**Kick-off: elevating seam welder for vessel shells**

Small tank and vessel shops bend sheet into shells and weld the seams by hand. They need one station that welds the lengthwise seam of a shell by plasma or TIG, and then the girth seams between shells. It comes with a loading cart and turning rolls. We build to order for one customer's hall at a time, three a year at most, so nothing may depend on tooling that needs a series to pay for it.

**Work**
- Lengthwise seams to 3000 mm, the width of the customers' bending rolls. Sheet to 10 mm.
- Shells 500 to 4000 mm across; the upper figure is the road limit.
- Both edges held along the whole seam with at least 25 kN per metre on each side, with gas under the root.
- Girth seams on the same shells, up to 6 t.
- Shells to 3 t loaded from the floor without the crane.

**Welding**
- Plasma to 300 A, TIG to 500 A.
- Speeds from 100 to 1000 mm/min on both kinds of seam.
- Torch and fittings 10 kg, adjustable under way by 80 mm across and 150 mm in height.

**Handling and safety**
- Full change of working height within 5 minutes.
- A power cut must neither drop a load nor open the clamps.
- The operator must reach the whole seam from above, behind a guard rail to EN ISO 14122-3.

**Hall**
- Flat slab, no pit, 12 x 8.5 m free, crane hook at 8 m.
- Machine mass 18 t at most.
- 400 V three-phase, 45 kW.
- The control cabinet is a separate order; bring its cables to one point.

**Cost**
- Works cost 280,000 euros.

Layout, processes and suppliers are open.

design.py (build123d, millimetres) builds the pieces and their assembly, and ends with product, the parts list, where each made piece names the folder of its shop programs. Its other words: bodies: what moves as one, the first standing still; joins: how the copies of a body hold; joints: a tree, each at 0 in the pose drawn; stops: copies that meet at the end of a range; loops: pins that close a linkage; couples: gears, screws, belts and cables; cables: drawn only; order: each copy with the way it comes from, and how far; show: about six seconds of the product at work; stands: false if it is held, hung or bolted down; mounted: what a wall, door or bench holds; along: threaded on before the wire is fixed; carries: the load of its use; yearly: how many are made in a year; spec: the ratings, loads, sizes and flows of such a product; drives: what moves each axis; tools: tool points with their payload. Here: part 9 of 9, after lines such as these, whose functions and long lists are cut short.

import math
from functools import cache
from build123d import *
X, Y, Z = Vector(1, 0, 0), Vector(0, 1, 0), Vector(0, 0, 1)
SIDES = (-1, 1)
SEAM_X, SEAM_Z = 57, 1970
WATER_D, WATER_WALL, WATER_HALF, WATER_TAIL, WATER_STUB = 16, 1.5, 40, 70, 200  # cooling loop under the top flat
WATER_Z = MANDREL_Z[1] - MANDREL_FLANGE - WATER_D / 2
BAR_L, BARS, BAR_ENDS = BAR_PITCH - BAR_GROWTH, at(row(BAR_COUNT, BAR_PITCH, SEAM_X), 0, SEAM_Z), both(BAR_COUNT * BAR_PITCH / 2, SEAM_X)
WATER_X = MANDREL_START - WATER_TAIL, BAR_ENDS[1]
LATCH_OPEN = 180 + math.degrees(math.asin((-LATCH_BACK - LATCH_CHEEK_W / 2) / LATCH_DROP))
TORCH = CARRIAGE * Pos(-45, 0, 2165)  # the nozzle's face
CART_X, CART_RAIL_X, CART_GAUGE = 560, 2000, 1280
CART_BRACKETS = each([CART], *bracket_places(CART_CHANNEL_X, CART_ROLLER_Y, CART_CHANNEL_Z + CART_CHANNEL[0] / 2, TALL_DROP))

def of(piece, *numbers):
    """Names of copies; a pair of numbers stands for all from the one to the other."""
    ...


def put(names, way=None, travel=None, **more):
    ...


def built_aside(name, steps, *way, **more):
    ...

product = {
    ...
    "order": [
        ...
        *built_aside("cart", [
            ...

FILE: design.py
            *built_aside("roller bracket 3", [
                put(of("Bracket base", 3), Z, 20), put(of("Tall cheek", 5, 6), Z, 20),
                *built_aside("bushed roller 11", [
                    put(of("Work roller", 3), Z, 20), put(of("Roller bush", 11), X, 110), put(of("Roller tyre", 3), X, 110),
                ], Z, 240),
                put(of("Roller pin", 11), X, 160), put(of("Circlip 25", 25), -X, 20),
            ], Z, 20),
            *built_aside("roller bracket 4", [
                put(of("Bracket base", 4), Z, 20), put(of("Tall cheek", 7, 8), Z, 20),
                *built_aside("bushed roller 12", [
                    put(of("Work roller", 4), Z, 20), put(of("Roller bush", 12), X, 110), put(of("Roller tyre", 4), X, 110),
                ], Z, 240),
                put(of("Roller pin", 12), X, 160), put(of("Circlip 25", 26), -X, 20),
            ], Z, 20),
            put(of("Bolt M10x20", (17, 32)), Z, 40),
        ], path=[[0, 0, 100], [4000, 0, 0]]),
        *built_aside("driven stand", [
            put(of("Bogie", 1, 2), Z, 20), put(of("Bogie cap", 1, 3), -Y, 20), put(of("Bogie cap", 2, 4), Y, 30), put(of("Wheel cheek", (8, 14)) + of("Brake cheek", 2), -Z, 30),
            put(of("Stand channel", (1, 4)), Z, 20),
            *built_aside("bushed roller 13", [
                put(of("Flanged roller", 13), Z, 20), put(of("Needle cup", 9, 10), -X, 110),
            ], Y, 200),
            *built_aside("bushed roller 14", [
                put(of("Flanged roller", 14), Z, 20), put(of("Needle cup", 11, 12), -X, 110),
            ], Y, 200),
            *built_aside("bushed roller 15", [
                put(of("Flanged roller", 15), Z, 20), put(of("Needle cup", 13, 14), -X, 110),
            ], Y, 200),
            *built_aside("bushed roller 16", [
                put(of("Flanged roller", 16), Z, 20), put(of("Needle cup", 15, 16), -X, 110),
            ], Y, 200),
            put(of("Wheel pin", (5, 8)), -X, 160), put(of("Circlip 25", (27, 30)), X, 20),
            *built_aside("driven bracket 1", [
                put(of("Bracket base", 5), Z, 20), put(of("Drive cheek", 1, 2), Z, 20),
                *built_aside("tyred roller 1", [
                    put(of("Driven roller", 1), Z, 20), put(of("Roller tyre", 5), -Y, 110),
                ], Z, 240),
                put(of("Roll motor", 1) + of("Roll shaft", 1), -Y, 250), put(of("Flange bearing", 5) + of("Flange bearing ring", 5), Y, 80), put(of("Bolt M14x35", (17, 20)), -Y, 40),
                put(of("Bolt M14x35", (21, 24)), Y, 40),
            ], Z, 70),
            *built_aside("driven bracket 2", [
                put(of("Bracket base", 6), Z, 20), put(of("Drive cheek", 3, 4), Z, 20),
                *built_aside("tyred roller 2", [
                    put(of("Driven roller", 2), Z, 20), put(of("Roller tyre", 6), -Y, 110),
                ], Z, 240),
                put(of("Roll motor", 2) + of("Roll shaft", 2), -Y, 250), put(of("Flange bearing", 6) + of("Flange bearing ring", 6), Y, 80), put(of("Bolt M14x35", (25, 28)), -Y, 40),
                put(of("Bolt M14x35", (29, 32)), Y, 40),
            ], Z, 70),
            put(of("Bolt M10x20", (33, 40)), Z, 40),
            *built_aside("roller bracket 5", [
                put(of("Bracket base", 7), Z, 20), put(of("Low cheek", 1, 2), Z, 20),
                *built_aside("bushed roller 17", [
                    put(of("Work roller", 5), Z, 20), put(of("Roller bush", 13), Y, 110), put(of("Roller tyre", 7), Y, 110),
                ], Z, 210),
                put(of("Roller pin", 13), Y, 160), put(of("Circlip 25", 31), -Y, 20),
            ], Z, 70),
            *built_aside("roller bracket 6", [
                put(of("Bracket base", 8), Z, 20), put(of("Low cheek", 3, 4), Z, 20),
                *built_aside("bushed roller 18", [
                    put(of("Work roller", 6), Z, 20), put(of("Roller bush", 14), Y, 110), put(of("Roller tyre", 8), Y, 110),
                ], Z, 210),
                put(of("Roller pin", 14), Y, 160), put(of("Circlip 25", 32), -Y, 20),
            ], Z, 70),
            put(of("Bolt M10x20", (41, 48)), Z, 40), put(of("Speed post", 1), Z, 20), put(of("Speed seat", 1), Z, 20), put(of("Speed box", 1), Z, 50), put(of("Bolt M8x20", 5, 6), -Z, 40),
        ], Z, 30),
        *built_aside("idler stand", [
            put(of("Bogie", 3, 4), Z, 20), put(of("Bogie cap", 5, 7), -Y, 30), put(of("Bogie cap", 6, 8), Y, 30), put(of("Wheel cheek", (15, 21)) + of("Brake cheek", 3), -Z, 30),
            put(of("Stand channel", (5, 10)), Z, 20),
            *built_aside("bushed roller 19", [
                put(of("Flanged roller", 17), Z, 20), put(of("Needle cup", 17, 18), -X, 110),
            ], Y, 200),
            *built_aside("bushed roller 20", [
                put(of("Flanged roller", 18), Z, 20), put(of("Needle cup", 19, 20), -X, 110),
            ], Y, 200),
            *built_aside("bushed roller 21", [
                put(of("Flanged roller", 19), Z, 20), put(of("Needle cup", 21, 22), -X, 110),
            ], Y, 200),
            *built_aside("bushed roller 22", [
                put(of("Flanged roller", 20), Z, 20), put(of("Needle cup", 23, 24), -X, 110),
            ], Y, 200),
            put(of("Wheel pin", (9, 12)), -X, 160), put(of("Circlip 25", (33, 36)), X, 20),
            *built_aside("roller bracket 7", [
                put(of("Bracket base", 9), Z, 20), put(of("Low cheek", 5, 6), Z, 20),
                *built_aside("bushed roller 23", [
                    put(of("Work roller", 7), Z, 20), put(of("Roller bush", 15), Y, 110), put(of("Roller tyre", 9), Y, 110),
                ], Z, 210),
                put(of("Roller pin", 15), Y, 160), put(of("Circlip 25", 37), -Y, 20),
            ], Z, 70),
            *built_aside("roller bracket 8", [
                put(of("Bracket base", 10), Z, 20), put(of("Low cheek", 7, 8), Z, 20),
                *built_aside("bushed roller 24", [
                    put(of("Work roller", 8), Z, 20), put(of("Roller bush", 16), Y, 110), put(of("Roller tyre", 10), Y, 110),
                ], Z, 210),
                put(of("Roller pin", 16), Y, 160), put(of("Circlip 25", 38), -Y, 20),
            ], Z, 70),
            *built_aside("roller bracket 9", [
                put(of("Bracket base", 11), Z, 20), put(of("Low cheek", 9, 10), Z, 20),
                *built_aside("bushed roller 25", [
                    put(of("Work roller", 9), Z, 20), put(of("Roller bush", 17), Y, 110), put(of("Roller tyre", 11), Y, 110),
                ], Z, 210),
                put(of("Roller pin", 17), Y, 160), put(of("Circlip 25", 39), -Y, 20),
            ], Z, 70),
            *built_aside("roller bracket 10", [
                put(of("Bracket base", 12), Z, 20), put(of("Low cheek", 11, 12), Z, 20),
                *built_aside("bushed roller 26", [
                    put(of("Work roller", 10), Z, 20), put(of("Roller bush", 18), Y, 110), put(of("Roller tyre", 12), Y, 110),
                ], Z, 210),
                put(of("Roller pin", 18), Y, 160), put(of("Circlip 25", 40), -Y, 20),
            ], Z, 70),
            *built_aside("roller bracket 11", [
                put(of("Bracket base", 13), Z, 20), put(of("Low cheek", 13, 14), Z, 20),
                *built_aside("bushed roller 27", [
                    put(of("Work roller", 11), Z, 20), put(of("Roller bush", 19), Y, 110), put(of("Roller tyre", 13), Y, 110),
                ], Z, 210),
                put(of("Roller pin", 19), Y, 160), put(of("Circlip 25", 41), -Y, 20),
            ], Z, 70),
            *built_aside("roller bracket 12", [
                put(of("Bracket base", 14), Z, 20), put(of("Low cheek", 15, 16), Z, 20),
                *built_aside("bushed roller 28", [
                    put(of("Work roller", 12), Z, 20), put(of("Roller bush", 20), Y, 110), put(of("Roller tyre", 14), Y, 110),
                ], Z, 210),
                put(of("Roller pin", 20), Y, 160), put(of("Circlip 25", 42), -Y, 20),
            ], Z, 70),
            put(of("Bolt M10x20", (49, 72)), Z, 40),
        ], Z, 30),
        put(of("Plasma source", 1), Z, 20), put(of("TIG source", 1), Z, 20), put(of("Connector box", 1), Z, 20), put(of("Work clamp", 1), Z, 20),
        *[put(of(piece, k), X * s, 30) for k, s in enumerate(SIDES, 1) for piece in ("Station plate", "Stop station")], put(of("Cap screw M5x10", 3, 4), -X, 110),
        put(of("Cap screw M5x10", 5, 6), X, 110), put(of("Pendant", 1), Z, 200), put(of("Foot switch", 1), Z, 20),
        put(of("Wheel brake", 1), -Y, 150), put(of("Wheel brake", 2, 3), X, 150), put(of("Pedestal cover", 1), -X, 60), put(of("Button screw M8x12", (5, 8)), -X, 60),
    ],
    "tools": [{"on": "Torch nozzle-1", "at": list(TORCH.position), "payload_kg": 10},
              {"on": "Cart deck-1", "at": [CART_X, 0, CART_BRACKETS[0].position.Z], "payload_kg": 3000}],
    "spec": {"grams": 15700000, "volts": 400, "watts": 45000,
             "flows": [{"of": "water", "bar": 4, "in": [WATER_X[0] + 5, -WATER_HALF, WATER_Z], "out": [WATER_X[0] + 5, WATER_HALF, WATER_Z], "bore": 12}]},
    "show": [
        {"move": {"latch": LATCH_OPEN, "cart": 2400, "lift": 1500}, "seconds": 1.5},
        {"move": {"cart": SEAM_X - CART_X, "scissor": 250, "travel": BAR_ENDS[1] - TORCH.position.X - 60}, "seconds": 1.5},
        {"move": {"latch": 0, "near clamp": 1.5, "far clamp": 1.5, "height": -180}, "seconds": 0.8},
        {"move": {"travel": BAR_ENDS[0] - TORCH.position.X + 60, "wire feed": 1440, "spool": 200}, "seconds": 2, "steady": True},
        {"move": {"height": 0, "near clamp": 0, "far clamp": 0}, "seconds": 0.5},
        {"move": {"travel": -400, "scissor": 0, "cart": 0, "lift": 0}, "seconds": 1.5},
        {"move": {"cross": 45, "height": -150, "driven roll 1": 360, "driven roll 2": 360, "wire feed": 2160}, "seconds": 1},
    ],
}
